Subject: Remote pump for flooded underpasses

Hello,

We equip municipal flood services, and they keep asking for a tracked drainage pump robot. It drives down a ramp into muddy flood water and pumps it out through a hose, so that nobody has to wade in. We would take 60 a year.

It should move 1000 m³/h against a head of up to 10 m, and work in 0.6 m of water. Nothing thicker than 30 mm may reach the pump. It has to climb, hold and park on a 30 degree ramp, and travel at 2 km/h or more. Nothing electric may go into the water.

Our diesel power units stay on the bank with the directional valves and the radio control. They give 120 L/min at 250 bar for pumping (1 inch hoses), 12 L/min at 140 bar for each track (3/8 inch) and a 1/2 inch drain to the tank. Our DN 300 lay-flat hose clamps onto a 314 mm lip with a 20 degree flank and a 300 x 3 O-ring. When full, it can drag the outlet sideways with 1 kN.

With the outside hoses off, the robot must stay within 1.4 m long, 1.05 m wide and 0.65 m high, and under 500 kg. Our truck crane lifts it by four points through a spreader that pulls straight up, with 22 mm shackle pins.

Sticks and grit will wear it. A crew must be able to take out the impeller on site with hand tools, without opening an oil line.

The build cost should stay under 15,000 euros without outside hoses. A steel fabrication and machine shop will build it. It has two fitters for this job and cannot pay for press tools at this volume.

Regards,
Equipment purchasing

# The design

**1. What the water, the ramp and the crane ask**

- Water power is 1000/3600 m³/s × 9810 N/m³ × 10 m = 27 kW. The supply gives 120 L/min × 250 bar = 50 kW. That leaves 23 kW for all losses.
- Suction is scarce. With the pump axis 275 mm up in 0.6 m of water there are 10.33 − 0.24 + 0.33 = 10.4 m, or about 9.9 m after strainer and inlet.
- The mass target for the design is 385 kg. The pieces add up to nearer 420 kg, so I calculate with 420. On 30 degrees that pulls with 420 × 9.81 × 0.5 = 2.06 kN.
- On average each lifting eye carries 420 × 9.81 / 4 = 1.03 kN. The eyes will not share the weight evenly, so I use 2 kN.

**2. An axial pump, lying between the tracks**

At 1820 rpm the specific speed is 1820 × √0.278 / 10^0.75 = 171, which belongs to an axial impeller; a radial one would be large and slow. Standing upright, the pump would be too tall: outlet lip to motor ports is 254 + 221 + 172 = 647 mm, and the floor needs 80 mm below it. So it lies on the centre line and discharges through the rear wall.

**3. Suction sets the motor size**

A 63 cm³ piston motor turns at about 1820 rpm on 120 L/min and gives 225 N m. It drives the impeller directly through a jaw coupling. I estimate a need of 9.1 m of suction head. With the same impeller, a 45 cm³ motor would have to run 1.4 times as fast, which needs about twice that and more torque than it has; an 80 cm³ motor would run at about 1430 rpm, and 10 m of head would fall to 10 × (1430/1820)² = 6.2 m.

The bore is 250 mm round a 112 mm hub, so water passes at 0.278 / 0.0392 = 7.1 m/s, or 233 mm per turn. The six blades start with a lead of 245 mm and end at 420. Seven guide vanes take out the swirl, and the barrel opens to 300 mm.

**4. The impeller comes out of the outlet**

The usual way in, splitting the pump at its flange, would mean lifting it out with its oil lines. Instead the barrel is bored through at 262 mm. Guide vanes and wear ring are 261.9 mm outside, joined by four dowels, and slide out rearward once two M10 bolts are drawn. The 249 mm impeller follows. The same bolts hold the straps and carry the vanes' torque: 225 / (2 × 0.128) = 0.9 kN each.

**5. Thrust, mud and the hose's drag**

Ten metres of head on the bore push with 98 kPa × 0.049 m² = 4.8 kN; I allow 7 kN. Two 7208 B bearings, back to back in oil behind a silicon carbide face seal, take it: rated at about 36 kN, one lasts (36 / (0.57 × 7))³ = 735 million turns, or about 6,700 hours. A zinc anode guards the aluminium intake against the stainless parts.

The rear wall alone centres the pump, in a 277 mm hole. A second rigid seat would fight the weldment's errors, so the front cradle is lined with ribbed rubber. The hose's 1 kN at the lip puts about 1.8 kN on the wall and 0.8 kN on the cradle.

**6. Travel motors that miss the pump**

The slope asks 2.06 kN × 0.155 m / 2 = 160 N m per sprocket, about 180 with rolling drag. A 250 cm³ orbital wheel motor gives 400 N m at 120 bar, so I save the cost of a gearbox. At 41 rpm and 972 mm per turn it drives at 2.4 km/h. Each motor has a 600 N m spring brake, and a counterbalance valve slows it downhill.

The motor reaches 160 mm behind its flange. Bolted flush to the frame, its back would lie 108 mm from the centre, where the intake bell reaches about 128. A turned seat therefore stands it 40 mm out into the track.

**7. Tracks that run in grit**

The tracks are bought, 150 mm wide. Each sprocket has 27 gaps at half the track's pitch, so successive turns use different gaps and wear is shared. Three rollers and an idler per side turn on fixed axles with 6005 bearings, a cassette mud seal and a labyrinth. Swing arms would add joints in mud and buy little at 2.4 km/h, so everything is rigid. A screw moves the idler 12 mm forward to tension the track; 44 mm back releases it.

**8. The cage is the strainer**

No opening is wider than 25 mm. The front strainer alone opens about 0.12 m², so water enters at 2.3 m/s even if the slotted sides are blocked. The lifting eyes sit in 8 mm side plates, directly above the brackets that carry them. At the eye, 2000 N / (2 × 13.5 × 8 mm²) is 9 MPa.

**9. Seven oil lines**

All lines meet bulkhead unions in the upper rear wall. Inside, the travel lines start in the upper part of the cage. The two pump hoses run along the right side and turn back in half circles, which take up their shortening under pressure. The drain has a fitting size that no pressure hose fits.

**Making it, 60 a year**

- Cage, side plates and cover: laser-cut steel with a little sawn tube and two turned motor seats, bent or rolled where needed, welded and painted. No press tool is needed. Frames are 12 mm, rear walls 10, side panels 5, cover 2.
- Rollers, idlers and hubs: turned from C45 bar. Axles: 42CrMo4.
- Sprockets: laser-cut 15 mm C45. The teeth's induction hardening isn't in the model yet.
- Impeller and vane ring: investment-cast stainless 304. Milling the blades from solid would cost too much. Webs and hub are shaped to feed the metal.
- Barrel (stainless) and intake body (A356 aluminium): sand-cast, then turned. Their heavy places need chills.
- Bought: motors, valves, bearings, seals, coupling, tracks, hoses.

**Assembly and service**

1. Weld and paint the cage; screw on the strainer with shims.
2. Build the wheels on their axles and fit them.
3. Insert the travel motors from outside, then valves and sprockets.
4. Lower the pump, still without its two rings, into cradle and lower wall; bolt on the upper wall.
5. Slide the rings in through the outlet; fit the straps.
6. Connect hoses from the lowest union up.
7. Lay on the tracks, tension them, then fit side plates and cover.

Tension is set from inside with the cover off. A track change needs the side plates off.

**Check against the brief**

- 1000 m³/h at 10 m: missed as a pair. I estimate 1000 m³/h at about 7 m and 850 at 10 m; to be tested. The impeller blades and guide vanes must be reshaped to turn the water harder, for 10 m at the full flow, and torque and suction need must be worked out again: the 145 N m that I estimate at 7 m become 145 × 10 / 7 = 207 of the motor's 225 N m, and only 0.8 m of suction head is spare. The model below still has the 7 m blades and vanes, and it can't be released until they are replaced.
- 0.6 m of water: to be tested. The suction margin is only 9.9 against 9.1 m.
- Debris over 30 mm: met, openings are 25 mm at most.
- 30 degree ramp: torque met, 400 against 180 N m; brakes met, 1200 against about 320 N m. Grip asks a friction of tan 30° = 0.58; if mud gives less, the tread must change or a winch line hold it. Grip, stability and the hoses' drag to be tested.
- Speed: met, 2.4 against 2 km/h.
- Nothing electric: met, no piece on board is.
- Size: met against 1400 × 1050 × 650 mm, 1252 mm long (1264 with the idler fully forward), 928 wide, about 547 high over the screw heads.
- Mass: met, about 420 of 500 kg, though above the 385 kg I aimed for.
- Power unit: met, with a 400 bar pump motor and 140 bar travel motors.
- Hose lip: met, 314 mm, 20 degrees, with a 300 × 3 ring seat.
- Hose drag: the wall carries it, at 1800 N / (276 × 7 mm²) = 0.9 MPa; the rubber's give is to be tested. Whether it slews the robot on its tracks must be worked out.
- Lifting: met, 25 mm eyes; at 2 kN there are 9 MPa beside the eye and about 60 MPa in the front brackets, against a yield of 355.
- Impeller on site: access met, with no oil line opened. The impeller holds the face seal shut, though, so the bearings' oil bath must be drained first. The time is to be tested.
- Cost: not costed. Flat-cut steel, direct drives and cast blades serve it, but purchases, castings and labour must be added up against 15,000 euros before release.
- Two fitters for 60 a year: not shown, the hours per robot must be worked out.

Weak spots that stay open: the tensioner has no recoil spring, so a stone in the track loads the idler directly; its axle and jack must be checked for that, or get a spring. The impeller's boss freezes last, so the bore of the first castings must be inspected. The travel motor's sizes must be checked against the drawing of the one ordered.

design.py (build123d, millimetres) builds the pieces and their assembly, and ends with product, the parts list, where each made piece names the folder of its shop programs. Its other words: bodies: what moves as one, the first standing still; joins: how the copies of a body hold; joints: a tree, each at 0 in the pose drawn; couples: gears, screws, belts and cables; rolls: how it runs on the floor; cables: drawn only; order: each copy with the way it comes from, and how far; show: about six seconds of the product at work; along: threaded on before the wire is fixed; yearly: how many are made in a year; spec: the ratings, loads, sizes and flows of such a product; drives: what moves each axis. Part 1 of 4:

FILE: design.py
"""Tracked drainage robot: an axial pump in a slotted steel cage on two rubber tracks, fed with oil through seven hoses.

x points to the rear and y to the right; the origin is on the floor under the sprocket axis.
"""
import math
from functools import cache

from build123d import *


SIDES = (-1, 1)  # left, right
PITCH = {4: 0.7, 6: 1, 8: 1.25, 10: 1.5, 12: 1.75, 16: 2, 20: 2.5}  # ISO 261 coarse threads
CORE = {4: 3.3, 6: 5, 8: 6.8, 10: 8.5, 12: 10.2, 16: 14}  # tap drills
CLEAR = {4: 4.5, 8: 9, 10: 11, 12: 13.5, 16: 17.5}  # ISO 273 medium
BUTTON = {4: (7.6, 2.2, 2.5), 8: (14, 4.4, 5)}  # ISO 7380: head, its height, key
WASHER = {8: (8.4, 16, 1.6), 10: (10.5, 20, 2)}  # ISO 7089

# Rubber track 150 x 72 x 36
TRACK_Y, TRACK_W, TRACK_PITCH, LINKS = 370, 150, 72, 36
BELT_T, LUG_H, HORN_H = 21, 17, 28
CORD_DEPTH = 13  # the steel cords, along which pitch and length hold
CORE_D, CORE_DEPTH, CHANNEL_W, CHANNEL_DEPTH = 18, 7, 22, 17  # steel cores, and the channel between the horns
SAG_X, SAG_Z, SAG_R = -400, 319, 4000  # lowest point of the upper run
LUG_TOP = [(-7, 71), (-7, 47), (2, 36), (4, 17), (13, 17), (14, 25), (23, 26), (23, 34), (12, 36), (2, 49), (2, 71)]  # tread
LUG_FOOT = [(-18, 74), (-18, 44), (-8, 32), (-7, 14), (22, 14), (24, 17), (35, 18), (35, 42), (22, 44), (13, 54), (13, 74)]
LUG_SINK, SIPE, SIPE_Y = 7, (1.6, 2), (22, 30, 38, 46)
SKIN, SKIN_SLIT, SLIT_ANGLE, CORE_RIB, FLASH, MOULD_SEAM = (44, 2), (16, 3), 30, (14, 2), (1.2, 0.6), (1.2, 0.8)

# Wheels
SPROCKET_Z = 180
TEETH, FLANK_ANGLE, SPROCKET_T, SPROCKET_D = 27, 20, 15, 314  # hunting teeth: a core lies in every second gap
ADVANCE = TEETH * TRACK_PITCH / 2  # in one turn
PITCH_R = round(ADVANCE / math.tau)
ROLLER_D, ROLLER_Z, ROLLER_PITCH, REAR_ROLLER_X = 134, 105, 200, -319
ROLLER_X = [REAR_ROLLER_X - k * ROLLER_PITCH for k in range(3)]
IDLER_D, IDLER_X, IDLER_Z = 188, -866, 238
WHEEL_HALF, DISH, RIM = 72, 4, 7
ROLLER_WAIST, IDLER_WAIST, WAIST_HALF = 56, 76, 34
WHEEL_FACE = WHEEL_HALF - DISH
BEARING_ID, BEARING_OD, BEARING_W, BEARING_SEAT = 25, 47, 12, 45  # ball bearing 6005
WHEEL_BORE, SEAT_GRIP, SEAT_PLAY = 40, 0.01, 0.1  # seats M7, closed by the caps; the sleeve, not the shoulders, spaces the bearings
CAP_D, CAP_T, CAP_PCD, CAP_SCREW, CAP_THREAD = 68, 5, 57, 4, 10
CAP_SPIGOT, CAP_GROOVE_D, CAP_GROOVE_W, CAP_GROOVE_Z = 10.8, 44, 2.8, -5.5  # O-ring 44 x 2
HUB_CAP_BOSS, HUB_CAP_H, HUB_CAP_BORE, HUB_CAP_DEPTH = 43, 18, 37, 15.5
SEAL_CAP_BOSS, SEAL_CAP_H, SEAL_CAP_BORE = 48, 21, 34
CASSETTE_ID, CASSETTE_OD, CASSETTE_W, CASSETTE_SEAT = 30, 42, 12, 1  # cassette seal, whose lips run on its own sleeve
CASSETTE_LAND, LIP_GRIP, CASE_GRIP, SLEEVE_GRIP = 33, 0.6, 0.3, 0.6
LABYRINTH, END_GAP = 0.5, 1  # ahead of the seal the cap turns over a collar of the axle and close to its flange
AXLE_SPIGOT, AXLE_SPIGOT_L, AXLE_FLATS, AXLE_FLANGE, AXLE_FILLET = 30, 10, 24, 65, 0.6  # the spigot's flats key it in the frame
AXLE_NUT, AXLE_THREAD_L, AXLE_SCREW, AXLE_TAP = 20, 25, 16, 35
WASHER_D, WASHER_T = 40, 8
WHEELS = [(s, x, ROLLER_Z, turn) for s in SIDES for x, turn in zip(ROLLER_X, (68, 17, 48))] + [(s, IDLER_X, IDLER_Z, 0) for s in SIDES]

# Travel drive: orbital wheel motor with a brake in its nose, spigot 125, four M12 on 160, shaft 35 with a 1:10 taper and a DIN 6885 key
MOTOR_SPIGOT, MOTOR_PCD, MOTOR_FLANGE_T, SPIGOT_L = 125, 160, 18, 10
TRAVEL_JOURNAL, TRAVEL_SHAFT, TRAVEL_TAPER, TRAVEL_KEY, TRAVEL_NUT, TRAVEL_PITCH = 45, 35, 0.1, (10, 8, 32), 20, 1.5
TRAVEL_BODY_D, TRAVEL_BODY_L, GEAR_SET, END_COVER = 104, 160, (32, 76), (84, 14)  # behind the face that seats; the gear set of 250 cm3 is 44 wide
TRAVEL_NOSE, TRAVEL_FRONT, BRAKE_D, BRAKE_L = 74, 142, 122, 58  # from that face to the taper's large end, and to the shaft's end
TRAVEL_PAD, VALVE_Y, VALVE_SIZE, VALVE_BOLTS, VALVE_PORTS = (62, 53), 198, (90, 68, 44), (48, 44), 36
LEAK_BOSS, LEAK_BOSS_AT = 26, (55, -124)  # a drain port on each side; the rear one is plugged
SEAT_L, SEAT_FLANGE, SEAT_NECK, SEAT_SPIGOT, SEAT_PLAY_D = 40, (186, 16), 144, (134, 10), 0.1  # the motor's seat stands out into the track, so that the motor's back clears the pump
HUB_D, HUB_T, HUB_PCD, HUB_TURN = 212, 24, 176, 14
HUB_BOSS, HUB_L, HUB_PILOT, HUB_PILOT_L, HUB_RECESS = 60, 38, 140, 6, 128
HUB_WASHER, CASTLE, SPLIT_PIN = (21, 50, 6), (30, 16, 6, 4.5), 4  # DIN 6340; DIN 935: across flats, hexagon, crown, slot

# Cage
FRAME_Y, FRAME_T, FRAME_TOP, FRAME_BOTTOM, FRAME_REAR = 268, 12, 322, 72, 86
FRAME_IN = FRAME_Y - FRAME_T
TRAVEL_Y = FRAME_Y + SEAT_L
HUB_Y = TRAVEL_Y + TRAVEL_NOSE  # the taper's large end
FRAME_SLOT, FRAME_SLOT_Z, FRAME_SLOT_X = (50, 25), (185, 275), [*range(-665, -259, 45), -156, -111]  # let water in behind the side plate
FRAME_NOTCH = (26, 288)  # room for a spanner on the lower pump union
TAKE_UP = (12, 44)  # the idler's slot, ahead of and behind its place; slid back, it lets the track's horns over its rim
PANEL_T, PANEL_BOTTOM, PANEL_TOP = 5, 305, 498
PANEL_STEP, PANEL_GAP, REST_X = (-156, 494), 4, (-572, -542)  # ahead of its step the panel runs close under the cover, which sits on its rest
PANEL_SLOT, PANEL_PITCH, PANEL_FIRST = (25, 42), (31, 50), (49, 350)
FLOOR_T, FLOOR_Z, FLOOR_FLAT, FLOOR_FRONT, FLOOR_REAR = 4, 80, (-750, 20), (-866, 112), (84, 104)
DRAIN_D, DRAIN_X, DRAIN_Y = 20, (-670, -160, -50), 180  # two in each bay of the floor
TUBE, TUBE_WALL, TUBE_R, VENT_D = 40, 3, 6, 6
CRADLE_X, THICK = -125, 20
TUBES = [(CRADLE_X, FLOOR_Z + FLOOR_T + TUBE / 2), (-620, FLOOR_Z + FLOOR_T + TUBE / 2), (ROLLER_X[2], 285)]
BLOCK, BLOCK_T, JACK_POCKET, JACK_LUG, JACK_X, JACK_OFF, JACK_L = (50, 44), 25, (12.5, 8), (38, 44), -795, 14, 100  # tensioner; the jack screw's tip keeps the block from turning
STRAINER_T, STRAINER_HALF, STRAINER_X, STRAINER_Z, STRAINER_R = 3, 278, -958, 282, 3
STRAINER_RISE, STRAINER_TUCK = 36, 32  # the upper face from the level, the lower from the plumb
STRAINER_SLOT, STRAINER_PITCH, STRAINER_SHIFT, STRAINER_ROWS, STRAINER_EDGE = (63, 20), (74, 28.5), 15, (8, 2, 4), 22
STRAINER_EAR, EAR_GAP = 493, 6  # two ears close the corners beside the cover's tray
END_T, END_W, END_TOP = 5, 34, 303
SHIM_T = 1.5  # the strainer goes over the frames with this play on each side, which is then shimmed
END_SCREWS = [(-937, 266), (-925, 205), (-880, 135)]
WALL_T, WALL_BOTTOM, WALL_CORNER = 10, 100, [(268, 415), (250, 485)]
WALL_TOP = [(264, 505), (252, 539)]  # fills the corners of the cover's tail
WALL_HOLE = 277  # close round the barrel's turned seat: it alone centres the pump, and takes the hose's side pull
WALL_X = FRAME_REAR + WALL_T
WALL_SLOT, WALL_PITCH, WALL_FIRST = (46, 25), (55.5, 40), (-183, 478)
WALL_UPRIGHT = [(-235, 428), (-235, 368), (-235, 318), (-203, 318)]
LOWER_SLOTS = [(y, z) for y in (166, 222) for z in (133, 171, 209)] + [(108, 133)]
SILL_SLOT, SILL_Z = (46, 18), 117
LUG_SIZE, LUG_T, LUG_Y, LUG_HOLES, LUG_OUT = (30, 76), 12, 226, 48, 17

# Side plates with the lifting ears
WIDTH, PLATE_T, EAR_R, EYE_D, CAP_WINDOW, NUT_WINDOW = 928, 8, 26, 25, 70, 40
PLATE_Y = WIDTH / 2 - BUTTON[8][1]  # the width is over the screw heads
EARS = [(ROLLER_X[2], 388), (-208, 385)]
PLATE_SCREWS = [(EARS[0][0], [208, 258]), (EARS[1][0], [129, 179, 229])]
PLATE_OUTLINE = [(IDLER_X, IDLER_Z, 74), (ROLLER_X[2], ROLLER_Z, 51), (ROLLER_X[1], ROLLER_Z, -45), (-452, 139, 25), (-385, 139, 25),
                 (ROLLER_X[0], ROLLER_Z, -45), (-253, 138, 25), (0, SPROCKET_Z, 70), (-86, 302, -36), (*EARS[1], EAR_R),
                 (-318, 338, -42), (-625, 353, -38), (*EARS[0], EAR_R), (-813, 350, -36)]
BRACKET_L, BRACKET_T, BRACKET_EDGE, BRACKET_TAP = PLATE_Y - PLATE_T - FRAME_Y, 15, 20, 20

# Cover: the planes are those of the sheet's inner face, on the right side
COVER_T, COVER_R, CREASE_R = 2, 2, 4
TAIL_X, TAIL_Z, TAIL_HALF, TAIL_SLOPE, CROWN_X, CROWN_R = 138, 543, 260, 2.5, -380, 4800
NOSE_X, NOSE_Z, NOSE_LEAN, NOSE_HALF, CHEEK_FOOT, HEM_Z = -996, 352, 9.5, 317, 368, 386
CREASE = [(-889, 425, 448), (-108, 410, 431)]
SHOULDER_TOP, SHOULDER_KNEE, SHOULDER_FOOT = (-119, 383, 532), (-163, 486), (-100, 301, 440)
SKIRT_FRONT, SKIRT_REAR_Y, HEM_REAR_X = (-915, 399, 415), 393, -154
TAIL_FLARE, TAIL_LEAN, TAIL_HEM, TAIL_ARCH, ARCH_HALF = 23.5, 27, [(-80, 458), (101, 469)], 521, 280
RECESS_FLOOR, RECESS_HALF, RECESS_TOP = [(-986, 414), (-671, 449)], (227, 222), (-628, 266)
OVAL_Y, OVAL_Z, OVAL, OVAL_TILT, OVAL_SLIT, OVAL_BRIDGE, OVAL_HOLE = 277, 407, (42, 22), 25, 2, 4, 5.5
OVAL_HOLES = [(10.5 * k, 0) for k in range(-3, 4)] + [(a, s * b) for a, b in ((-24, 9), (-12.5, 12.5), (0, 13.5), (12.5, 12.5), (24, 9)) for s in SIDES]
COVER_SCREW_X, COVER_SCREW_Y, COVER_LUG = 71, 181, (30, 40)
HANGER_X, HANGER_Z, HANGER_W, HANGER_T, HANGER_SLOT, HANGER_PLAY = -602, 376, 50, 4, (17, 11), 2
SHOULDER, SHOULDER_HEAD, SHOULDER_THREAD = (10, 12), (16, 7), 13  # ISO 7379 M8: the hangers float on the screws' shoulders, whatever the two weldments' widths
HANGER_KNEE, HANGER_TIP, HANGER_FLARE = 22, 26, 20  # the tips lead the cover over the side panels
WELD_NUT, WELD_PILOT = (14, 5.6), (10.5, 0.9)  # DIN 929 M8

# Pump; its pieces lie along z, which is the robot's x
PUMP_Z = 275
BORE, RING_OD, BARREL_OD, FLANGE_OD, FLANGE_PCD, FLANGE_SCREWS = 250, 262, 274, 326, 302, 8
FLANGE_X, BARREL_FLANGE_T, INTAKE_FLANGE_T, INTAKE_SPIGOT = 66, 12, 14, 4
RELIEF_X, RELIEF_D, THROAT_X = 186, 263, 226  # the barrel is bored through: vane ring, wear ring and impeller come out of its mouth
OUTLET_D, LIP_D, LIP_X, LIP_T, FLARE_X = 300, 314, 254, 7, 208  # the lip is one half of a DN 300 V-clamp coupling; the other half, its O-ring and the clamp come with the lay-flat hose
FLARE_END, LIP_NECK, LIP_CONE, GASKET_SEAT = (288, 238), 294, 20, (306, 2.3)  # the clamp's flank, and the recess for an O-ring 300 x 3
BOSS_X, BOSS_D, BOSS_Y = 195, 24, 155
BOSS_BLEND, RIB_BLEND, VANE_BLEND, BLEND_SINK = 6, 4, 1.5, 0.15  # a blend's foot lies just under the face that it runs into
VANES, VANE_TURN, VANE_X, VANE_T, VANE_SWEEP, NAVE_D, NAVE_WALL, DOME_H = 7, 6, (132, 218), 4, 27, 112, 5, 26
WEAR_GROOVE_X, WEAR_GROOVE_D = 100, 259
KEYING_HOLE = 10.5  # the tips of the straps' two bolts alone take the vanes' torque
DOWELS, DOWEL, DOWEL_SEAT, DOWEL_HOLE = 4, (3, 12), 8, (3.2, 5)  # they key the wear ring to the vane ring, and bear only its own drag
PULLER_HOLE, PULLER_X = 6, 126  # for a puller's hooks: between the dowels, behind the blades and the O-ring
ANODE, ANODE_STUD, ANODE_ANGLE = (18, 70), 12, 225  # guards the aluminium against the stainless pieces
BLADES, BLADE_WRAP, BLADE_X, BLADE_LEAD, BLADE_T, TIP_GAP = 6, 54, 73, (245, 420), (2.2, 7.5), 0.5
BLADE_NOSE, BLADE_LAND = 0.04, 0.4  # an elliptic nose over this share of the chord, which ends in a land for the die's parting
IMPELLER_X, IMPELLER_SEAT, IMPELLER_BOSS, SEAL_ROOM = (62, 130), (88, 138), 56, 58
IMPELLER_WEB = 16  # between boss and rim: the cast blade roots are fed through it
IMPELLER_WASHER_T = 8  # it bridges the impeller's bore, clear of the shaft's end, and stays flat under the tightened screw
RIBS, RIB_T, RIB_X, BELL_X, BELL_D, INTAKE_HUB = 5, 9, (-28, 18, 58), 10, (264, 282), (118, 124)
BELL_LIP = (275, 4)  # the mouth is rounded out to this diameter over this depth
HUB_X, REGISTER_D, REGISTER_L, REGISTER_GROOVE = (-52, 60), 114, 16, 111
PUMP_BEARING, PUMP_BEARING_X = (40, 80, 18), (-51, 17)  # angular-contact bearings 7208 B, back to back: their pressure centres are 118 apart
LOCK_NUT, LOCK_NUT_PITCH, SHIM_BORE = (56, 13), 1.5, 63  # GUK M40 x 1.5 on the inner rings, DIN 988 shim on the outer ones
SEAL_ID, SEAL_OD, SEAL_X, SEAT_D, SEAL_GRIP, CUP_GRIP = 35, 50, (51, 59.5), 46, 1.7, 1  # EN 12756 face seal, working length 28.5
SHAFT_D, DRIVE_D, COLLAR_D, COLLAR_L, JOURNAL_GRIP = 30, 35, 48, 5, 0.02  # journals ground to m5
UNDERCUT_D, UNDERCUT_W, THREAD_RELIEF = 39.4, 3, (37.7, 4)
COUPLING_KEY, IMPELLER_KEY, IMPELLER_KEY_X = (10, 8, 45), (8, 7, 45), 112.5  # DIN 6885
COUPLING_D, COUPLING_BOSS, COUPLING_L, COUPLING_RIM, COUPLING_GAP, SET_SCREW_Z = 80, 66, 45, 8, 24, 18  # jaw coupling, size 38
JAWS, JAW_ROOT, SPIDER_W, SPIDER_ARM, SPIDER_BORE = 4, 50, 18, 12, 38
MOTOR_NOSE, MOTOR_SHOULDER, MOTOR_SHAFT_L, MOTOR_KEY = (96, 30), 32, 60, (10, 8, 50)  # ISO 3019-2 125 B4 motor of 63 cm3: plain spigot, and a shaft that ends 92 from the flange
MOTOR_HUB = MOTOR_SHOULDER + (MOTOR_SHAFT_L + MOTOR_KEY[2]) / 2 - COUPLING_L  # its coupling hub is set flush with the key's end
COUPLING_X = PUMP_BEARING_X[0] - LOCK_NUT[1] - 1  # the pump shaft's shoulder
HOUSING_X, PLUG_X, OIL_PLUG_X = COUPLING_X - 2 * COUPLING_L - COUPLING_GAP - MOTOR_HUB, COUPLING_X - SET_SCREW_Z, -160
HOUSING_D, HOUSING_WEB, WEB_BORE, HOUSING_FLANGE, HOUSING_PCD = 130, 45, 72, (190, 24), 96
MOTOR_CORD, MOTOR_RING_SEAT = 3, (133.2, 2.3)  # the housing's recess for an O-ring 125 x 3, which the motor's flange squeezes
SPOT_FACE, BONDED_SEAL, VENT_THREAD, VENT_TAP = (20, 1.5), (10.7, 16, 1.5), 12, 14  # under the vent plug
KNEE_X, KNEE_ANGLE, KNEE_L, CHECK_VALVE, CHECK_PORTS, CHECK_BOLTS = -80, 40, 120, (140, 130, 56), 70, (76, 76)
CASE_BOSS, CASE_BOSS_AT = 34, (0, 66, -50)  # the motor's drain port, on top so that its case stays full
CRADLE_HALF, CRADLE_SCREW_Y, CRADLE_EAR, CRADLE_TOP = 98, 83, 60, 85
SADDLE_D, LINING_T, LINING_RIBS, LINING_LIP = 140, 6.5, 3, (3, 6)  # ribbed rubber takes up the weldment's errors, so that the cradle bends nothing
STRAP_T, STRAP_W, STRAP_END = 5, 32, 14
FOOT_SIZE, FOOT_Y, FOOT_HOLES = (38, 102), 166, 74

# Oil lines: ISO 8434-1 fittings. thread, its pitch, hexagon, its length, nut, its length, ferrule, its length, hose, bore, port thread, its pitch and length, lock nut, bulkhead's tail, an elbow's radius and drop
THIN = dict(d=18, pitch=1.5, af=24, hex=7, nut=22, nut_l=18, ferrule=22, ferrule_l=36, hose=17.5, bore=8, port=20.96, port_pitch=1.814, port_l=14, lock=6, tail=36)  # 12L, G1/2
THICK_LINE = dict(d=36, pitch=2, af=46, hex=14, nut=46, nut_l=28, ferrule=44, ferrule_l=72, hose=36, bore=20, port=33.25, port_pitch=2.309, port_l=18, lock=9, tail=47, elbow=(55, 116))  # 25S, G1
CASE_LINE = THIN | dict(d=22, af=27, hex=8, nut=27, nut_l=20, ferrule=24, hose=18.7, bore=12, lock=7, tail=38, elbow=(26, 54))  # the three motors' case drains: 15L, which no pressure hose fits, G1/2
LEAK_PORT = dict(port=16.66, port_pitch=1.337, port_l=12)  # G3/8, on the travel motors
STUB, ENGAGED, NECK, CRIMP, CROSS_ARM, CROSS_AF = 18, 10, 6, (12, 3, 0.8), 28, 19
THIN_PORTS, CASE_PORT = [(138, 426), (176, 459), (138, 472), (216, 469)], (152, 380)  # three of them are set back from the upper pump union, out of its 46 spanner's swing
THICK_PORTS = [(218, 401), (218, 321)]
CLAMP_SIZE, CLAMP_PITCH = (53, 30, 27), 29  # DIN 3015-3 twin clamp, group 2


def sin(a):
    return math.sin(math.radians(a))


def cos(a):
    return math.cos(math.radians(a))


def tan(a):
    return math.tan(math.radians(a))


def ring(d, count, start=0.0):
    """Points on a pitch circle."""
    return [(d / 2 * cos(start + 360 * k / count), d / 2 * sin(start + 360 * k / count)) for k in range(count)]


def corners(a, b):
    return [(s * a / 2, t * b / 2) for s in SIDES for t in SIDES]


def outline(points):
    """A flat face through points; a third value is the radius of the arc that ends there, positive if it turns left."""
    edges = []
    for a, b in zip(points, points[1:] + points[:1]):
        p, q = Vector(*a[:2]), Vector(*b[:2])
        if (q - p).length < 1e-6:
            continue
        if len(b) == 2:
            edges.append(Edge.make_line(p, q))
        else:
            rise = b[2] - math.copysign(math.sqrt(b[2] ** 2 - (q - p).length ** 2 / 4), b[2])
            edges.append(Edge.make_three_point_arc(p, (p + q) / 2 + (q - p).normalized().cross(Vector(0, 0, 1)) * rise, q))
    face = Face(Wire(edges))
    return face if face.normal_at().Z > 0 else -face


def backwards(points):
    return [(*p[:2], *(-r for r in q[2:])) for p, q in zip(points[::-1], [points[0][:2]] + points[:0:-1])]


def section(outside, inside):
    """The half section of a turned piece: both profiles are (radius, z), with z rising."""
    return Plane.XZ * outline(outside + backwards(inside))


def groove(root_d, width, z):
    return Plane.XZ * outline([(root_d / 2, z - width / 2), (root_d / 2 + 5, z - width / 2), (root_d / 2 + 5, z + width / 2), (root_d / 2, z + width / 2)])


def drilled(d, depth):
    """A blind hole that goes down from z = 0 and ends in the drill's point."""
    return Solid.revolve(section([(0, -depth - 0.3 * d), (d / 2, -depth), (d / 2, 0)], [(0, 0)]), 360, Axis.Z)


def tapped(d, depth):
    """A blind tapped hole that goes down from z = 0, drilled three pitches deeper than its thread."""
    r, end = CORE[d] / 2, depth + 3 * PITCH[d]
    return Solid.revolve(section([(0, -end - 0.6 * r), (r, -end), (r, -depth), (d / 2, -depth), (d / 2, 0)], [(0, 0)]), 360, Axis.Z)


def band(circles):
    """The edges of a band that runs anticlockwise round circles (x, y, radius); it passes those of negative radius on its outside."""
    runs = []
    for (ax, ay, ar), (bx, by, br) in zip(circles, circles[1:] + circles[:1]):
        way = math.degrees(math.atan2(by - ay, bx - ax) - math.asin((br - ar) / math.hypot(bx - ax, by - ay)))
        runs.append((Vector(ax + ar * sin(way), ay - ar * cos(way)), Vector(bx + br * sin(way), by - br * cos(way)), Vector(cos(way), sin(way))))
    return [e for before, run in zip(runs[-1:] + runs, runs) for e in (Edge.make_tangent_arc(before[1], before[2], run[0]), Edge.make_line(*run[:2]))]


def folded(facets, folds, t=COVER_T, r=COVER_R):
    """The solids of a bent sheet. Each facet is (plane, corners) and is t thick along the plane's normal; a corner in a list is the middle of an arc.
    folds: the pairs of facets that a bend joins; other edges that two facets share are left open for a weld."""
    faces, solids, bends = [], [], []
    for _, points in facets:
        runs = zip(points[-1:] + points, points, points[1:] + points[:1])
        faces.append(Face(Wire([Edge.make_three_point_arc(a, b[0], c) if isinstance(b, list) else Edge.make_line(b, c) for a, b, c in runs if not isinstance(c, list)])))
    for i, (p, one) in enumerate(facets):
        for j, (q, other) in enumerate(facets[:i]):
            shared = [a for a in one if any(isinstance(a, Vector) and isinstance(b, Vector) and (a - b).length < 1e-3 for b in other)]
            if len(shared) < 2:
                continue
            start, along, length = shared[0], (shared[1] - shared[0]).normalized(), (shared[1] - shared[0]).length
            into = {k: (u := facets[k][0].z_dir.cross(along)) * (1 if faces[k].is_inside(start + along * length / 2 + u) else -1) for k in (i, j)}
            angle, hollow, bent = p.z_dir.get_angle(q.z_dir), into[i].dot(q.z_dir) > 0, (j, i) in folds
            back = (r + t * hollow) * tan(angle / 2) if bent else t * hollow * tan(angle / 2) + 0.25
            for k in (i, j):
                strip = [start + along * a + into[k] * b for a, b in ((-12, -12), (length + 12, -12), (length + 12, back), (-12, back))]
                faces[k] = faces[k].cut(Face(Wire.make_polygon(strip))).faces().sort_by(SortBy.AREA)[-1]
            if bent:
                bends.append((i, j, start, along, into, back, angle, hollow))
    for i, j, start, along, into, back, angle, hollow in bends:
        spans = [sorted(d.dot(along) for v in faces[k].vertices() if abs((d := Vector(v) - start).dot(into[k]) - back) < 1e-3) for k in (i, j)]
        a, b = (start + into[i] * back + along * s for s in (max(s[0] for s in spans), min(s[-1] for s in spans)))
        up = facets[i][0].z_dir
        axis = Axis(a + up * (r + t if hollow else -r), up.cross(facets[j][0].z_dir))
        solids.append(Solid.revolve(Face(Wire.make_polygon([a, b, b + up * t, a + up * t])), angle, axis))
    return solids + [Solid.extrude(face, plane.z_dir * t) for face, (plane, _) in zip(faces, facets)]


# ---------------------------------------------------------------- cover

def plane(a, b, c, out):
    """The plane through three points, its normal on the side of out."""
    n = (Vector(b) - Vector(a)).cross(Vector(c) - Vector(a))
    return Plane(Vector(a), z_dir=n if n.dot(Vector(out)) > 0 else -n)


def crosswise(a, b, out=(0, 0, 1)):
    """The plane along y through two points (x, z)."""
    return plane((a[0], 0, a[1]), (b[0], 0, b[1]), (b[0], 1, b[1]), out)


def level(z):
    return Plane((0, 0, z), z_dir=(0, 0, 1))


def upright_at(x=None, y=None):
    return Plane((x, 0, 0), z_dir=(1, 0, 0)) if y is None else Plane((0, y, 0), z_dir=(0, 1, 0))


def meet(*planes):
    (a, b, c), (u, v, w) = [p.z_dir for p in planes], [p.z_dir.dot(p.origin) for p in planes]
    return (b.cross(c) * u + c.cross(a) * v + a.cross(b) * w) / a.dot(b.cross(c))


def other(item):
    """The same point, arc point or plane on the left side."""
    if isinstance(item, Plane):
        return Plane(other(item.origin), z_dir=other(item.z_dir))
    return [other(i) for i in item] if isinstance(item, list) else Vector(item.X, -item.Y, item.Z)


CROWN_Z = TAIL_Z - (TAIL_X - CROWN_X) * tan(TAIL_SLOPE)
CROWN_AT = (CROWN_X + CROWN_R * sin(TAIL_SLOPE), CROWN_Z - CROWN_R * cos(TAIL_SLOPE))


def crown(x):
    """The height of the top sheet's underside: straight at the rear, rolled toward the nose."""
    return CROWN_Z + (x - CROWN_X) * tan(TAIL_SLOPE) if x > CROWN_X else CROWN_AT[1] + math.sqrt(CROWN_R ** 2 - (x - CROWN_AT[0]) ** 2)


def under_crown(p, q):
    point = meet(p, q, level(TAIL_Z))
    for _ in range(12):
        point = meet(p, q, level(crown(point.X)))
    return point


def crown_arc(p, a, b):
    return [under_crown(p, upright_at((a.X + b.X) / 2))]


NOSE = Plane((NOSE_X, 0, NOSE_Z), x_dir=(0, -1, 0), z_dir=(-cos(NOSE_LEAN), 0, sin(NOSE_LEAN)))
CHEEK = Plane((NOSE_X, NOSE_HALF, NOSE_Z), z_dir=(-1, 1, 0))
FLANK = plane(*CREASE, SHOULDER_TOP, (0, 1, 0))
UNDERCUT = plane(*CREASE, SKIRT_FRONT, (0, 1, 0))
SKIRT = plane(SKIRT_FRONT, (HEM_REAR_X, SKIRT_REAR_Y, 0), (HEM_REAR_X, SKIRT_REAR_Y, 1), (0, 1, 0))
SKIRT_END = crosswise(CREASE[1][::2], (HEM_REAR_X, HEM_Z))
SHOULDER_UP = crosswise(SHOULDER_TOP[::2], SHOULDER_KNEE, (1, 0, 0))
KNEE = meet(SHOULDER_UP, FLANK, level(SHOULDER_KNEE[1]))
SHOULDER_LOW = plane(KNEE, CREASE[1], SHOULDER_FOOT, (1, 0, 0))
TAIL_SIDE = plane((TAIL_X, TAIL_HALF, TAIL_Z), (CROWN_X, TAIL_HALF, CROWN_Z), (TAIL_X, TAIL_HALF + tan(TAIL_FLARE), TAIL_Z - 1), (0, 1, 0))
TAIL_END = Plane((TAIL_X, 0, TAIL_Z), z_dir=(cos(TAIL_LEAN), 0, -sin(TAIL_LEAN)))
TRAY_FLOOR = crosswise(*RECESS_FLOOR)
TRAY_TOP = Vector(*RECESS_TOP, crown(RECESS_TOP[0]))
TRAY_BACK = crosswise(RECESS_FLOOR[1], (TRAY_TOP.X, TRAY_TOP.Z))
TRAY_SIDE = plane(*[(x, y, z) for (x, z), y in zip(RECESS_FLOOR, RECESS_HALF)], TRAY_TOP, (0, 0, 1))
NOSE_TOP, CHEEK_TOP = under_crown(NOSE, CHEEK), under_crown(CHEEK, FLANK)
FLANK_MID, FLANK_REAR = under_crown(FLANK, upright_at(CROWN_X)), under_crown(FLANK, SHOULDER_UP)
NOTCH, TAIL_TOP = under_crown(TAIL_SIDE, SHOULDER_UP), under_crown(TAIL_SIDE, TAIL_END)
TRAY_LIP, TRAY_SILL = under_crown(NOSE, TRAY_SIDE), meet(NOSE, TRAY_SIDE, TRAY_FLOOR)
CHEEK_EDGE = [meet(CHEEK, SKIRT, level(HEM_Z)), meet(CHEEK, SKIRT, UNDERCUT), meet(CHEEK, FLANK, UNDERCUT)]
SIDE_FRAME = Plane(CREASE[0], Vector(CREASE[1]) - Vector(CREASE[0]), FLANK.z_dir)  # the side's own origin: x runs along its upper crease
SIDE_PLACES = [Location(Plane(other(SIDE_FRAME.origin), other(SIDE_FRAME.x_dir), -other(SIDE_FRAME.z_dir))), Location(SIDE_FRAME)]
COVER_SEAT = Pos(COVER_SCREW_X, 0, crown(COVER_SCREW_X)) * Rot(0, -TAIL_SLOPE, 0)


def make_cover_top():
    right = [TRAY_TOP, crown_arc(TRAY_SIDE, TRAY_TOP, TRAY_LIP), TRAY_LIP, NOSE_TOP, CHEEK_TOP, crown_arc(FLANK, CHEEK_TOP, FLANK_MID), FLANK_MID, FLANK_REAR, NOTCH, TAIL_TOP]
    lean = (TAIL_SLOPE + NOSE_LEAN) / 2
    view = Plane((0, 0, NOSE_Z), x_dir=(cos(lean), 0, sin(lean)), z_dir=(-sin(lean), 0, cos(lean)))
    drop = lambda p: [drop(p[0])] if isinstance(p, list) else p - view.z_dir * (p - view.origin).dot(view.z_dir)
    front, rear = NOSE_X - 10, TAIL_X + 10
    with BuildPart() as top:
        with BuildSketch(Plane.XZ):
            with BuildLine():
                under = [RadiusArc((front, crown(front)), (CROWN_X, CROWN_Z), CROWN_R), Line((CROWN_X, CROWN_Z), (rear, crown(rear)))]
                over = [e.position_at(k) + e.tangent_at(k).rotate(Axis.Z, 90) * COVER_T for e, k in ((under[0], 0), (under[0], 1), (under[1], 1))]
                RadiusArc(over[0], over[1], CROWN_R + COVER_T)
                Polyline(over[1], over[2], under[1] @ 1)
                Line(over[0], under[0] @ 0)
            make_face()
        extrude(amount=PLATE_Y, both=True)
        add(folded([(view, [drop(p) for p in right + other(right)[::-1]])], [], t=TAIL_Z), mode=Mode.INTERSECT)
        with Locations(COVER_SEAT), Locations(*[(0, s * COVER_SCREW_Y) for s in SIDES]):
            Hole(CLEAR[8] / 2, 2 * COVER_T)
    return top.part


def make_cover_nose():
    foot = meet(NOSE, CHEEK, level(NOSE_Z))
    face = [TRAY_SILL, TRAY_LIP, NOSE_TOP, foot]
    cheek = [foot, meet(CHEEK, level(NOSE_Z), upright_at(y=CHEEK_FOOT)), *CHEEK_EDGE, CHEEK_TOP, NOSE_TOP]
    with BuildPart() as nose:
        add(folded([(NOSE, face + other(face)[::-1]), (CHEEK, cheek), (other(CHEEK), other(cheek))], [(0, 1), (0, 2)]))
        with BuildSketch(mode=Mode.PRIVATE) as oval:  # a grille that hangs on four bridges
            Ellipse(*OVAL)
            Ellipse(OVAL[0] - OVAL_SLIT, OVAL[1] - OVAL_SLIT, mode=Mode.SUBTRACT)
            Rectangle(3 * OVAL[0], OVAL_BRIDGE, mode=Mode.SUBTRACT)
            Rectangle(OVAL_BRIDGE, 3 * OVAL[1], mode=Mode.SUBTRACT)
            with Locations(*OVAL_HOLES):
                Circle(OVAL_HOLE / 2)
        for s in SIDES:
            extrude(NOSE * Pos(s * OVAL_Y, (OVAL_Z - NOSE_Z) / cos(NOSE_LEAN)) * Rot(0, 0, 90 - s * OVAL_TILT) * oval.sketch, 2 * COVER_T, both=True, mode=Mode.SUBTRACT)
    return nose.part


def make_cover_tray():
    corner = meet(TRAY_FLOOR, TRAY_BACK, TRAY_SIDE)
    floor, back = [TRAY_SILL, corner], [corner, TRAY_TOP]
    wall = [TRAY_SILL, corner, TRAY_TOP, crown_arc(TRAY_SIDE, TRAY_TOP, TRAY_LIP), TRAY_LIP]
    with BuildPart() as tray:
        add(folded([(TRAY_FLOOR, floor + other(floor)[::-1]), (TRAY_BACK, back + other(back)[::-1]), (TRAY_SIDE, wall), (other(TRAY_SIDE), other(wall))], [(0, 1), (0, 2), (0, 3)]))
    return tray.part


def make_cover_side_right():
    hem, lower, upper = CHEEK_EDGE
    upper_rear, lower_rear = Vector(CREASE[1]), meet(UNDERCUT, SKIRT, SKIRT_END)
    with BuildPart() as side, Locations(SIDE_PLACES[1].inverse()):
        add(folded([(FLANK, [upper, upper_rear, KNEE, FLANK_REAR, FLANK_MID, crown_arc(FLANK, CHEEK_TOP, FLANK_MID), CHEEK_TOP]),
                    (UNDERCUT, [upper, lower, lower_rear, upper_rear]),
                    (SKIRT, [lower, hem, meet(SKIRT, SKIRT_END, level(HEM_Z)), lower_rear])], [(0, 1), (1, 2)], r=CREASE_R))
    return side.part


def make_cover_side_left():
    with BuildPart() as side:
        add(mirror(make_cover_side_right(), Plane.XY, mode=Mode.PRIVATE))
    return side.part


def make_cover_shoulder_right():
    stop = TAIL_SIDE.offset(COVER_T + 0.6)  # it butts against the tail's outer face
    knee = meet(SHOULDER_UP, SHOULDER_LOW, stop)
    with BuildPart() as shoulder:
        add(folded([(SHOULDER_UP, [KNEE, FLANK_REAR, under_crown(SHOULDER_UP, stop), knee]),
                    (SHOULDER_LOW, [KNEE, knee, meet(SHOULDER_LOW, stop, level(SHOULDER_FOOT[2])), Vector(CREASE[1])])], [(0, 1)]))
    return shoulder.part


def make_cover_shoulder_left():
    with BuildPart() as shoulder:
        add(mirror(make_cover_shoulder_right(), Plane.XZ, mode=Mode.PRIVATE))
    return shoulder.part


def make_cover_tail():
    hem = crosswise(*TAIL_HEM)
    foot, spring = meet(TAIL_SIDE, TAIL_END, hem), meet(TAIL_END, hem, upright_at(y=ARCH_HALF))
    end = [TAIL_TOP, foot, spring]
    side = [TAIL_TOP, foot, meet(TAIL_SIDE, hem, upright_at(TAIL_HEM[0][0])), meet(TAIL_SIDE, SHOULDER_LOW, level(SHOULDER_FOOT[2])), meet(TAIL_SIDE, SHOULDER_UP, SHOULDER_LOW), NOTCH]
    with BuildPart() as tail:
        add(folded([(TAIL_END, end + [[meet(TAIL_END, level(TAIL_ARCH), upright_at(y=0))]] + other(end)[::-1]), (TAIL_SIDE, side), (other(TAIL_SIDE), other(side))], [(0, 1), (0, 2)]))
    return tail.part


HANGER_Y = FRAME_Y + PANEL_T + HANGER_PLAY
HANGER_RAY = complex(HANGER_Z - CROWN_AT[1], CROWN_AT[0] - HANGER_X)  # it stands square to the crown
HANGER_L, HANGER_TILT = math.sqrt(CROWN_R ** 2 - (HANGER_W / 2) ** 2) - abs(HANGER_RAY), math.degrees(math.atan2(HANGER_RAY.imag, HANGER_RAY.real))


def make_cover_hanger():
    top, knee, tip = [[Vector(s * HANGER_W / 2, y, z) for s in SIDES] for y, z in ((HANGER_L, 0), (-HANGER_KNEE, 0), (-HANGER_KNEE - HANGER_TIP * cos(HANGER_FLARE), HANGER_TIP * sin(HANGER_FLARE)))]
    with BuildPart() as hanger:
        add(folded([(Plane.XY, top + knee[::-1]), (plane(*knee, tip[0], (0, 0, 1)), knee + tip[::-1])], [(0, 1)], HANGER_T, HANGER_T))
        with BuildSketch():
            SlotOverall(*HANGER_SLOT)
        extrude(amount=HANGER_T, mode=Mode.SUBTRACT)
    return hanger.part


def make_cover_lug():
    with BuildPart() as lug:
        with BuildSketch():
            with Locations(((FRAME_REAR - COVER_SCREW_X) / cos(TAIL_SLOPE) - WALL_T * tan(TAIL_SLOPE), 0)):
                Rectangle(*COVER_LUG, align=(Align.MAX, Align.CENTER))
            fillet(vertices().group_by(Axis.X)[0], 8)
            Circle(8 / 2, mode=Mode.SUBTRACT)
        extrude(amount=WALL_T)
    return lug.part


# ---------------------------------------------------------------- cage

def strainer_line(depth, reach=None):
    """The strainer's four corners (x, z) from the top down, depth under its outer face; reach cuts it off at that height."""
    upper, front, lower = (rows * STRAINER_PITCH[1] for rows in STRAINER_ROWS)
    a = Vector(STRAINER_X + depth, STRAINER_Z - depth * tan(45 - STRAINER_RISE / 2))
    b = Vector(STRAINER_X + depth, STRAINER_Z - front + depth * tan(STRAINER_TUCK / 2))
    up = (reach - a.Y) / sin(STRAINER_RISE) if reach else upper + STRAINER_EDGE - depth * tan(45 - STRAINER_RISE / 2)
    down = lower + STRAINER_EDGE - depth * tan(STRAINER_TUCK / 2)
    return [(p.X, p.Y) for p in (a + Vector(cos(STRAINER_RISE), sin(STRAINER_RISE)) * up, a, b, b + Vector(sin(STRAINER_TUCK), -cos(STRAINER_TUCK)) * down)]


def strip_facets(line, half, out):
    """The facets of a sheet that runs along a line of points (x, z) and reaches half to each side."""
    return [(crosswise(a, b, out), [Vector(x, s * half, z) for (x, z), s in ((a, -1), (a, 1), (b, 1), (b, -1))]) for a, b in zip(line, line[1:])]


def make_strainer():
    line = [Vector(x, 0, z) for x, z in strainer_line(0)]
    facets = strip_facets(strainer_line(STRAINER_T), STRAINER_HALF, (-1, 0, 0))
    (roof, rim), tray = facets[0], TRAY_SIDE.offset(-EAR_GAP)
    ear = [meet(roof, tray, level(rim[0].Z)), meet(roof, tray, level(STRAINER_EAR)), meet(roof, upright_at(y=STRAINER_HALF), level(STRAINER_EAR))]
    facets[0] = roof, other(ear)[::-1] + ear + rim[2:]
    rows = [(line[1], line[0], range(STRAINER_ROWS[0] + 1)), (line[1], line[2], range(STRAINER_ROWS[1] + 1)), (line[2], line[3], range(STRAINER_ROWS[2] + 1))]
    columns = lambda row: [k * STRAINER_PITCH[0] + STRAINER_SHIFT * (1 if row % 2 else -1) for k in range(-3, 4)]
    with BuildPart() as strainer:
        add(folded(facets, [(0, 1), (1, 2)], STRAINER_T, STRAINER_R))
        for (start, end, numbers), (face, _) in zip(rows, facets):
            outer = Plane(start, end - start, face.z_dir)
            with BuildSketch(outer):  # a row on a bend lies half on each face
                with Locations(*[(row * STRAINER_PITCH[1], y * outer.y_dir.Y) for row in numbers for y in columns(row)]):
                    SlotOverall(*STRAINER_SLOT, rotation=90)
                Rectangle((end - start).length, 2 * STRAINER_HALF, align=(Align.MIN, Align.CENTER), mode=Mode.INTERSECT)
            extrude(amount=2 * STRAINER_T, both=True, mode=Mode.SUBTRACT)
    return strainer.part


def end_plate(depth, t):
    with BuildPart() as end:
        with BuildSketch():
            add(outline(strainer_line(depth, END_TOP) + strainer_line(STRAINER_T + END_W, END_TOP)[::-1]))
            fillet(vertices().group_by(Axis.X)[0], STRAINER_R + 1)
            with Locations(*END_SCREWS):
                Circle(CLEAR[8] / 2, mode=Mode.SUBTRACT)
        extrude(amount=t)
    return end.part


def make_strainer_end():
    return end_plate(STRAINER_T, END_T)


def make_strainer_shim():
    return end_plate(STRAINER_T + 1.5, SHIM_T)


MOTOR_BOLTS = ring(MOTOR_PCD, 4, 45)


def spigot_slot(travel):
    """The way of an axle's spigot, whose flats lie level."""
    with BuildSketch() as slot:
        SlotCenterToCenter(travel, AXLE_SPIGOT + 0.3) if travel else Circle(AXLE_SPIGOT / 2 + 0.15)
        Rectangle(travel + 2 * AXLE_SPIGOT, AXLE_FLATS + 0.3, mode=Mode.INTERSECT)
    return slot.sketch


def make_track_frame():
    rear = [(FLOOR_FLAT[1], FRAME_BOTTOM), (FRAME_REAR, WALL_BOTTOM - 4), (FRAME_REAR, FRAME_NOTCH[1]), FRAME_NOTCH, (FRAME_NOTCH[0] - 10, FRAME_TOP)]
    roller_hole, idler_slot = spigot_slot(0), spigot_slot(sum(TAKE_UP))
    with BuildPart() as frame:
        with BuildSketch():
            add(outline(strainer_line(STRAINER_T + 1.5, FRAME_TOP) + [(FLOOR_FLAT[0] - 10, FRAME_BOTTOM), *rear]))
            with Locations(*[(x, ROLLER_Z) for x in ROLLER_X]):
                add(roller_hole, mode=Mode.SUBTRACT)
            with Locations((IDLER_X + (TAKE_UP[1] - TAKE_UP[0]) / 2, IDLER_Z)):
                add(idler_slot, mode=Mode.SUBTRACT)
            with Locations(*[(x, z) for x in FRAME_SLOT_X for z in FRAME_SLOT_Z]):
                SlotOverall(*FRAME_SLOT, rotation=90, mode=Mode.SUBTRACT)
            with Locations((0, SPROCKET_Z)):
                Circle(SEAT_SPIGOT[0] / 2 + 0.2, mode=Mode.SUBTRACT)
            with Locations(*END_SCREWS):
                Circle(8 / 2, mode=Mode.SUBTRACT)
        extrude(amount=FRAME_T)
    return frame.part


SEAT_BACK, SEAT_BORE = SEAT_L - SEAT_FLANGE[1], MOTOR_SPIGOT + SEAT_PLAY_D
SEAT_OUTSIDE = [(SEAT_SPIGOT[0] / 2 - 1, -SEAT_SPIGOT[1]), (SEAT_SPIGOT[0] / 2, 1 - SEAT_SPIGOT[1]), (SEAT_SPIGOT[0] / 2, 0), (SEAT_NECK / 2, 0), (SEAT_NECK / 2, SEAT_BACK - 1), (SEAT_NECK / 2 + 1, SEAT_BACK, -1),
                (SEAT_FLANGE[0] / 2 - 1, SEAT_BACK), (SEAT_FLANGE[0] / 2, SEAT_BACK + 1), (SEAT_FLANGE[0] / 2, SEAT_L - 1), (SEAT_FLANGE[0] / 2 - 1, SEAT_L)]
SEAT_INSIDE = [(SEAT_BORE / 2, -SEAT_SPIGOT[1]), (SEAT_BORE / 2, SEAT_L - 1), (SEAT_BORE / 2 + 1, SEAT_L)]


def make_motor_seat():
    with BuildPart() as seat:
        revolve(section(SEAT_OUTSIDE, SEAT_INSIDE), Axis.Z)
        with Locations((0, 0, SEAT_L)), Locations(*MOTOR_BOLTS):
            Hole(12 / 2, SEAT_FLANGE[1] + 1)
    return seat.part

def make_side_panel():
    front = strainer_line(STRAINER_T + 1.5, PANEL_BOTTOM)[0]
    peak = strainer_line(STRAINER_T + 1.5, STRAINER_EAR)[0]
    under = lambda x, gap=PANEL_GAP: (x, crown(x) - gap)
    top = [PANEL_STEP, under(PANEL_STEP[0]), under(CROWN_X), under(REST_X[1] + PANEL_GAP), under(REST_X[1], 0), under(REST_X[0], 0), under(REST_X[0] - PANEL_GAP), peak]
    slots = [(PANEL_FIRST[0] - i * PANEL_PITCH[0], PANEL_FIRST[1] + j * PANEL_PITCH[1]) for i in range(28) for j in range(3)]
    slots = [(x, z) for x, z in slots if x - front[0] > (z + 38 - front[1]) / tan(STRAINER_RISE) and abs(x - HANGER_X) > 30]
    with BuildPart() as panel:
        with BuildSketch():
            add(outline([front, (FRAME_REAR - 4, PANEL_BOTTOM), (FRAME_REAR - 4, PANEL_TOP), *top]))
            with Locations(*slots):
                SlotOverall(*PANEL_SLOT[::-1], rotation=90, mode=Mode.SUBTRACT)
            with Locations((HANGER_X, HANGER_Z)):
                Circle(WELD_PILOT[0] / 2, mode=Mode.SUBTRACT)
        extrude(amount=PANEL_T)
    return panel.part


def make_floor():
    with BuildPart() as floor:
        add(folded(strip_facets([FLOOR_FRONT, *[(x, FLOOR_Z) for x in FLOOR_FLAT], FLOOR_REAR], FRAME_IN, (0, 0, 1)), [(0, 1), (1, 2)], FLOOR_T, 5))
        with Locations(*[(x, s * DRAIN_Y, FLOOR_Z + FLOOR_T) for x in DRAIN_X for s in SIDES]):
            Hole(DRAIN_D / 2, FLOOR_T)
    return floor.part


def make_cross_member():
    with BuildPart() as tube:
        with BuildSketch():
            RectangleRounded(TUBE, TUBE, TUBE_R)
            RectangleRounded(TUBE - 2 * TUBE_WALL, TUBE - 2 * TUBE_WALL, TUBE_R - TUBE_WALL, mode=Mode.SUBTRACT)
        extrude(amount=FRAME_IN, both=True)
        with Locations(Rot(0, 90, 0)):  # vents the tube for welding; a last weld closes it
            Hole(VENT_D / 2)
    return tube.part


def foot_holes(up):
    return [(s * FOOT_Y, PUMP_Z + up * FOOT_HOLES / 2) for s in SIDES]


def make_lower_wall():
    with BuildPart() as wall:
        with BuildSketch():
            with Locations((0, (WALL_BOTTOM + PUMP_Z) / 2)):
                Rectangle(2 * FRAME_Y, PUMP_Z - WALL_BOTTOM)
            with Locations((0, PUMP_Z)):
                Circle(WALL_HOLE / 2, mode=Mode.SUBTRACT)
            with Locations(*[(s * y, z) for y, z in LOWER_SLOTS for s in SIDES]):
                SlotOverall(*WALL_SLOT, mode=Mode.SUBTRACT)
            with Locations(*[(k * WALL_PITCH[0], SILL_Z) for k in (-1, 0, 1)]):
                SlotOverall(*SILL_SLOT, mode=Mode.SUBTRACT)
            with Locations(*foot_holes(-1)):
                Circle(10 / 2, mode=Mode.SUBTRACT)
        extrude(amount=WALL_T)
    return wall.part


def make_upper_wall():
    right = [(FRAME_Y, PUMP_Z), *WALL_CORNER, *WALL_TOP]
    with BuildPart() as wall:
        with BuildSketch():
            add(outline(right + [(-y, z) for y, z in right[::-1]]))
            with Locations((0, PUMP_Z)):
                Circle(WALL_HOLE / 2, mode=Mode.SUBTRACT)
            with Locations(*[(WALL_FIRST[0] + i * WALL_PITCH[0], WALL_FIRST[1] - j * WALL_PITCH[1]) for j, count in enumerate((6, 6, 2, 1)) for i in range(count)]):
                SlotOverall(*WALL_SLOT, mode=Mode.SUBTRACT)
            with Locations(*WALL_UPRIGHT):
                SlotOverall(*PANEL_SLOT[::-1], rotation=90, mode=Mode.SUBTRACT)
            for places, d in ((THIN_PORTS, THIN["d"] + 1), ([CASE_PORT], CASE_LINE["d"] + 1), (THICK_PORTS, THICK_LINE["d"] + 1), (foot_holes(1), 10)):
                with Locations(*places):
                    Circle(d / 2, mode=Mode.SUBTRACT)
        extrude(amount=WALL_T)
    return wall.part


LUG_BOLTS = [(LUG_OUT, s * LUG_HOLES / 2) for s in SIDES]


def wall_lug(hole):
    with BuildPart() as lug:
        with BuildSketch():
            Rectangle(*LUG_SIZE, align=(Align.MIN, Align.CENTER))
            fillet(vertices().group_by(Axis.X)[-1], 4)
            with Locations(*LUG_BOLTS):
                Circle(hole / 2, mode=Mode.SUBTRACT)
        extrude(amount=LUG_T)
    return lug.part


def make_upper_lug():
    return wall_lug(CLEAR[8])


def make_lower_lug():
    return wall_lug(8)


def make_side_plate():
    with BuildPart() as plate:
        with BuildSketch():
            add(Face(Wire(band(PLATE_OUTLINE))))
            screws = [(x, z) for x, column in PLATE_SCREWS for z in column]
            for places, d in ((EARS, EYE_D), ([(IDLER_X, IDLER_Z), (ROLLER_X[2], ROLLER_Z)], CAP_WINDOW), ([(0, SPROCKET_Z)], NUT_WINDOW), (screws, CLEAR[8])):
                with Locations(*places):
                    Circle(d / 2, mode=Mode.SUBTRACT)
        extrude(amount=PLATE_T)
    return plate.part


def bracket_holes(column):
    return [z - (column[0] + column[-1]) / 2 for z in column]


def plate_bracket(column):
    """Stands out from the track frame between the track's two runs; the window lets mud through."""
    height = column[-1] - column[0] + 2 * BRACKET_EDGE
    with BuildPart() as bracket:
        with BuildSketch():
            Rectangle(BRACKET_L, height, align=(Align.MIN, Align.CENTER))
            with Locations((BRACKET_L / 2 - 8, 0)):
                RectangleRounded(BRACKET_L - 70, height - 2 * BRACKET_EDGE - 4, 16, mode=Mode.SUBTRACT)
        extrude(amount=BRACKET_T / 2, both=True)
        with Locations(*[Pos(BRACKET_L, y) * Rot(0, 90, 0) for y in bracket_holes(column)]):
            add(tapped(8, BRACKET_TAP), mode=Mode.SUBTRACT)
    return bracket.part


def make_front_bracket():
    return plate_bracket(PLATE_SCREWS[0][1])


def make_rear_bracket():
    return plate_bracket(PLATE_SCREWS[1][1])


def make_jack_lug():
    with BuildPart() as lug:
        with BuildSketch():
            Rectangle(*JACK_LUG, align=(Align.MIN, Align.CENTER))
            fillet(vertices().group_by(Axis.X)[-1], 12)
            with Locations((JACK_OFF, 0)):
                Circle(12 / 2, mode=Mode.SUBTRACT)
        extrude(amount=THICK)
    return lug.part


JACK_SEAT = Pos(BLOCK[0] / 2, 0, JACK_OFF) * Rot(0, 90, 0)


def make_tension_block():
    with BuildPart() as block:
        with BuildSketch():
            RectangleRounded(*BLOCK, 4)
            Circle(CLEAR[16] / 2, mode=Mode.SUBTRACT)
        extrude(amount=BLOCK_T)
        with Locations(JACK_SEAT):
            add(drilled(*JACK_POCKET), mode=Mode.SUBTRACT)
    return block.part


def make_axle_washer():
    with BuildPart() as washer:
        with BuildSketch():
            Circle(WASHER_D / 2)
            Circle(CLEAR[16] / 2, mode=Mode.SUBTRACT)
        extrude(amount=WASHER_T)
    return washer.part


CRADLE_FOOT = TUBES[0][1] + TUBE / 2 - PUMP_Z
CRADLE_TAP = 26


def make_cradle():
    with BuildPart() as cradle:
        with BuildSketch():
            right = [(CRADLE_HALF + 30, CRADLE_FOOT), (CRADLE_HALF, -50), (CRADLE_HALF, 0)]
            add(outline(right + [(-y, z) for y, z in right[::-1]]))
            Circle(SADDLE_D / 2, mode=Mode.SUBTRACT)
            with Locations((0, (CRADLE_FOOT - SADDLE_D / 2) / 2)):
                SlotOverall(170, 42, mode=Mode.SUBTRACT)
        extrude(amount=THICK / 2, both=True)
        with Locations(*[Pos(s * CRADLE_SCREW_Y, 0) * Rot(-90, 0, 0) for s in SIDES]):
            add(tapped(10, CRADLE_TAP), mode=Mode.SUBTRACT)
    return cradle.part


def make_cradle_cap():
    with BuildPart() as cap:
        with BuildSketch():
            right = [(CRADLE_HALF, 0), (CRADLE_HALF, CRADLE_EAR), (72, CRADLE_EAR), (36, CRADLE_TOP)]
            add(outline(right + [(-y, z) for y, z in right[::-1]]))
            Circle(SADDLE_D / 2, mode=Mode.SUBTRACT)
        extrude(amount=THICK / 2, both=True)
        with Locations(*[Pos(s * CRADLE_SCREW_Y, CRADLE_EAR) * Rot(-90, 0, 0) for s in SIDES]):
            Hole(CLEAR[10] / 2, CRADLE_EAR)
        with Locations(Pos(0, CRADLE_TOP) * Rot(-90, 0, 0)):
            Hole(8 / 2, CRADLE_TOP)
    return cap.part


def make_strap():
    with BuildPart() as strap:
        with BuildSketch():
            with Locations((STRAP_END, 0)):
                Rectangle(BOSS_X + STRAP_END - WALL_X - WALL_T, STRAP_W, align=(Align.MAX, Align.CENTER))
            fillet(vertices().group_by(Axis.X)[-1], 8)
            Circle(CLEAR[10] / 2, mode=Mode.SUBTRACT)
        extrude(amount=STRAP_T)
    return strap.part


def make_strap_foot():
    with BuildPart() as foot:
        with BuildSketch():
            RectangleRounded(*FOOT_SIZE, 5)
            with Locations(*[(0, s * FOOT_HOLES / 2) for s in SIDES]):
                Circle(CLEAR[10] / 2, mode=Mode.SUBTRACT)
        extrude(amount=WALL_T)
    return foot.part


# ---------------------------------------------------------------- running gear

def track_line(out):
    """The band that lies out from the track's inner face."""
    return band([(0, SPROCKET_Z, PITCH_R - CORD_DEPTH + out), (SAG_X, SAG_Z + SAG_R, out - SAG_R), (IDLER_X, IDLER_Z, IDLER_D / 2 + out), (ROLLER_X[2], ROLLER_Z, ROLLER_D / 2 + out)])


def track_links():
    """A plane at each core and one between each two: x runs along the track and z points outward. Seven cores lie in the sprocket."""
    edges = track_line(CORD_DEPTH)
    length, first = sum(e.length for e in edges), PITCH_R * math.pi / 2
    wrap = 2 * math.tau * PITCH_R / TEETH
    free = (length - 6 * wrap) / (LINKS - 6)
    planes = []
    for k in range(2 * LINKS):
        s = first - 3 * wrap + min(k / 2, 6) * wrap + max(k / 2 - 6, 0) * free
        s %= length
        for edge in edges:
            if s <= edge.length:
                break
            s -= edge.length
        way = edge.tangent_at(s / edge.length)
        planes.append(Plane(edge.position_at(s / edge.length), way, way.cross(Vector(0, 0, 1))).offset(-CORD_DEPTH))
    return planes[::2], planes[1::2]


def frustum(foot, z0, top, z1):
    return Solid.make_loft([Wire.make_polygon([(x, y, z) for x, y in points]) for points, z in ((foot, z0), (top, z1))], ruled=True)


def tread_lug():
    with BuildPart() as lug:
        add(frustum(LUG_FOOT, BELT_T - LUG_SINK, LUG_TOP, BELT_T + LUG_H))
        with Locations(*[(0, y, BELT_T + LUG_H) for y in SIPE_Y]):
            Box(TRACK_PITCH, SIPE[0], 2 * SIPE[1], mode=Mode.SUBTRACT)
    return lug.part.solid()


def make_track():
    cores, gaps = track_links()
    inner, lug = CHANNEL_W / 2, tread_lug()
    horn = frustum([(-15, inner + 0.5), (15, inner + 0.5), (15, 32), (-15, 32)], 4, [(-7, inner + 4), (7, inner + 4), (7, 26), (-7, 26)], -HORN_H)
    core = Solid.make_cylinder(CORE_D / 2, 2 * inner + 12, Plane((0, -inner - 6, CORE_DEPTH), z_dir=(0, 1, 0)))
    rib = Solid.make_box(CORE_RIB[0], 2 * inner, 2 * CORE_RIB[1], Plane((-CORE_RIB[0] / 2, -inner, BELT_T - CORE_RIB[1])))
    flash = Face(Wire(track_line((BELT_T + FLASH[0]) / 2)), [Wire(track_line((BELT_T - FLASH[0]) / 2))])
    with BuildPart() as track:
        with BuildSketch():
            add(Face(Wire(track_line(BELT_T))))
            add(Face(Wire(track_line(0))), mode=Mode.SUBTRACT)
        extrude(amount=TRACK_W / 2, both=True)
        chamfer([e for e in track.edges().filter_by(lambda e: abs(abs(e.center().Z) - TRACK_W / 2) < 1e-3) if e.distance_to(Wire(track_line(0)).moved(Pos(0, 0, e.center().Z))) < 1e-3], 3)
        extrude(flash, TRACK_W / 2 + FLASH[1], both=True)  # the mould's parting line
        extrude(Face(Wire(track_line(CHANNEL_DEPTH))), inner, both=True, mode=Mode.SUBTRACT)
        with Locations(*gaps), Locations((0, 0, BELT_T - SKIN[1])):  # thin slit skins close the sprocket holes
            Box(SKIN[0], CHANNEL_W - 2, 10, align=(Align.CENTER, Align.CENTER, Align.MIN), mode=Mode.SUBTRACT)
            Box(*SKIN_SLIT, 6 * SKIN[1], rotation=(0, 0, SLIT_ANGLE), mode=Mode.SUBTRACT)
        with Locations(*cores), Locations(*[(0, s * TRACK_W / 2, 0) for s in SIDES]):  # the seams between the mould's segments
            Box(MOULD_SEAM[0], 2 * MOULD_SEAM[1], 3 * BELT_T, mode=Mode.SUBTRACT)
        with Locations(*cores):
            add([core, rib, lug, lug.rotate(Axis.Z, 180), horn, horn.rotate(Axis.Z, 180)])
        with Locations((SAG_X, -LUG_H / 2)):  # the floor flattens the lugs that it meets at a slant
            Box(2 * SAG_R, LUG_H, 2 * TRACK_W, mode=Mode.SUBTRACT)
    return track.part


def wheel_tread(d):
    return [(d / 2 - 2, -WHEEL_HALF), (d / 2, 2 - WHEEL_HALF), (d / 2, WHEEL_HALF - 2), (d / 2 - 2, WHEEL_HALF)]


def wheel_bore(d):
    """One half of the inside, from the middle out: bore, bearing seat, lead-in, dished face."""
    seat, shoulder = (BEARING_OD - SEAT_GRIP) / 2, BEARING_SEAT - SEAT_PLAY
    return [(WHEEL_BORE / 2, 0), (WHEEL_BORE / 2, shoulder), (seat, shoulder), (seat, WHEEL_FACE - 1.5), (seat + 0.6, WHEEL_FACE),
            (d / 2 - RIM - 3, WHEEL_FACE), (d / 2 - RIM, WHEEL_HALF)]


CAP_HOLES = ring(CAP_PCD, 4)


def wheel(d, waist):
    with BuildPart() as body:
        revolve(section(wheel_tread(d), [(r, -z) for r, z in wheel_bore(d)[:0:-1]] + wheel_bore(d)[1:]), Axis.Z)
        with BuildSketch(Plane.XZ):  # the way for the track's horns
            with Locations((waist / 2, 0)):
                Rectangle(d, 2 * WAIST_HALF, align=(Align.MIN, Align.CENTER))
        revolve(axis=Axis.Z, mode=Mode.SUBTRACT)
        with Locations(Pos(0, 0, WHEEL_FACE), Rot(180, 0, 0) * Pos(0, 0, WHEEL_FACE)), Locations(*CAP_HOLES):
            add(tapped(CAP_SCREW, CAP_THREAD), mode=Mode.SUBTRACT)
    return body.part


def make_roller():
    return wheel(ROLLER_D, ROLLER_WAIST)


def make_idler():
    return wheel(IDLER_D, IDLER_WAIST)
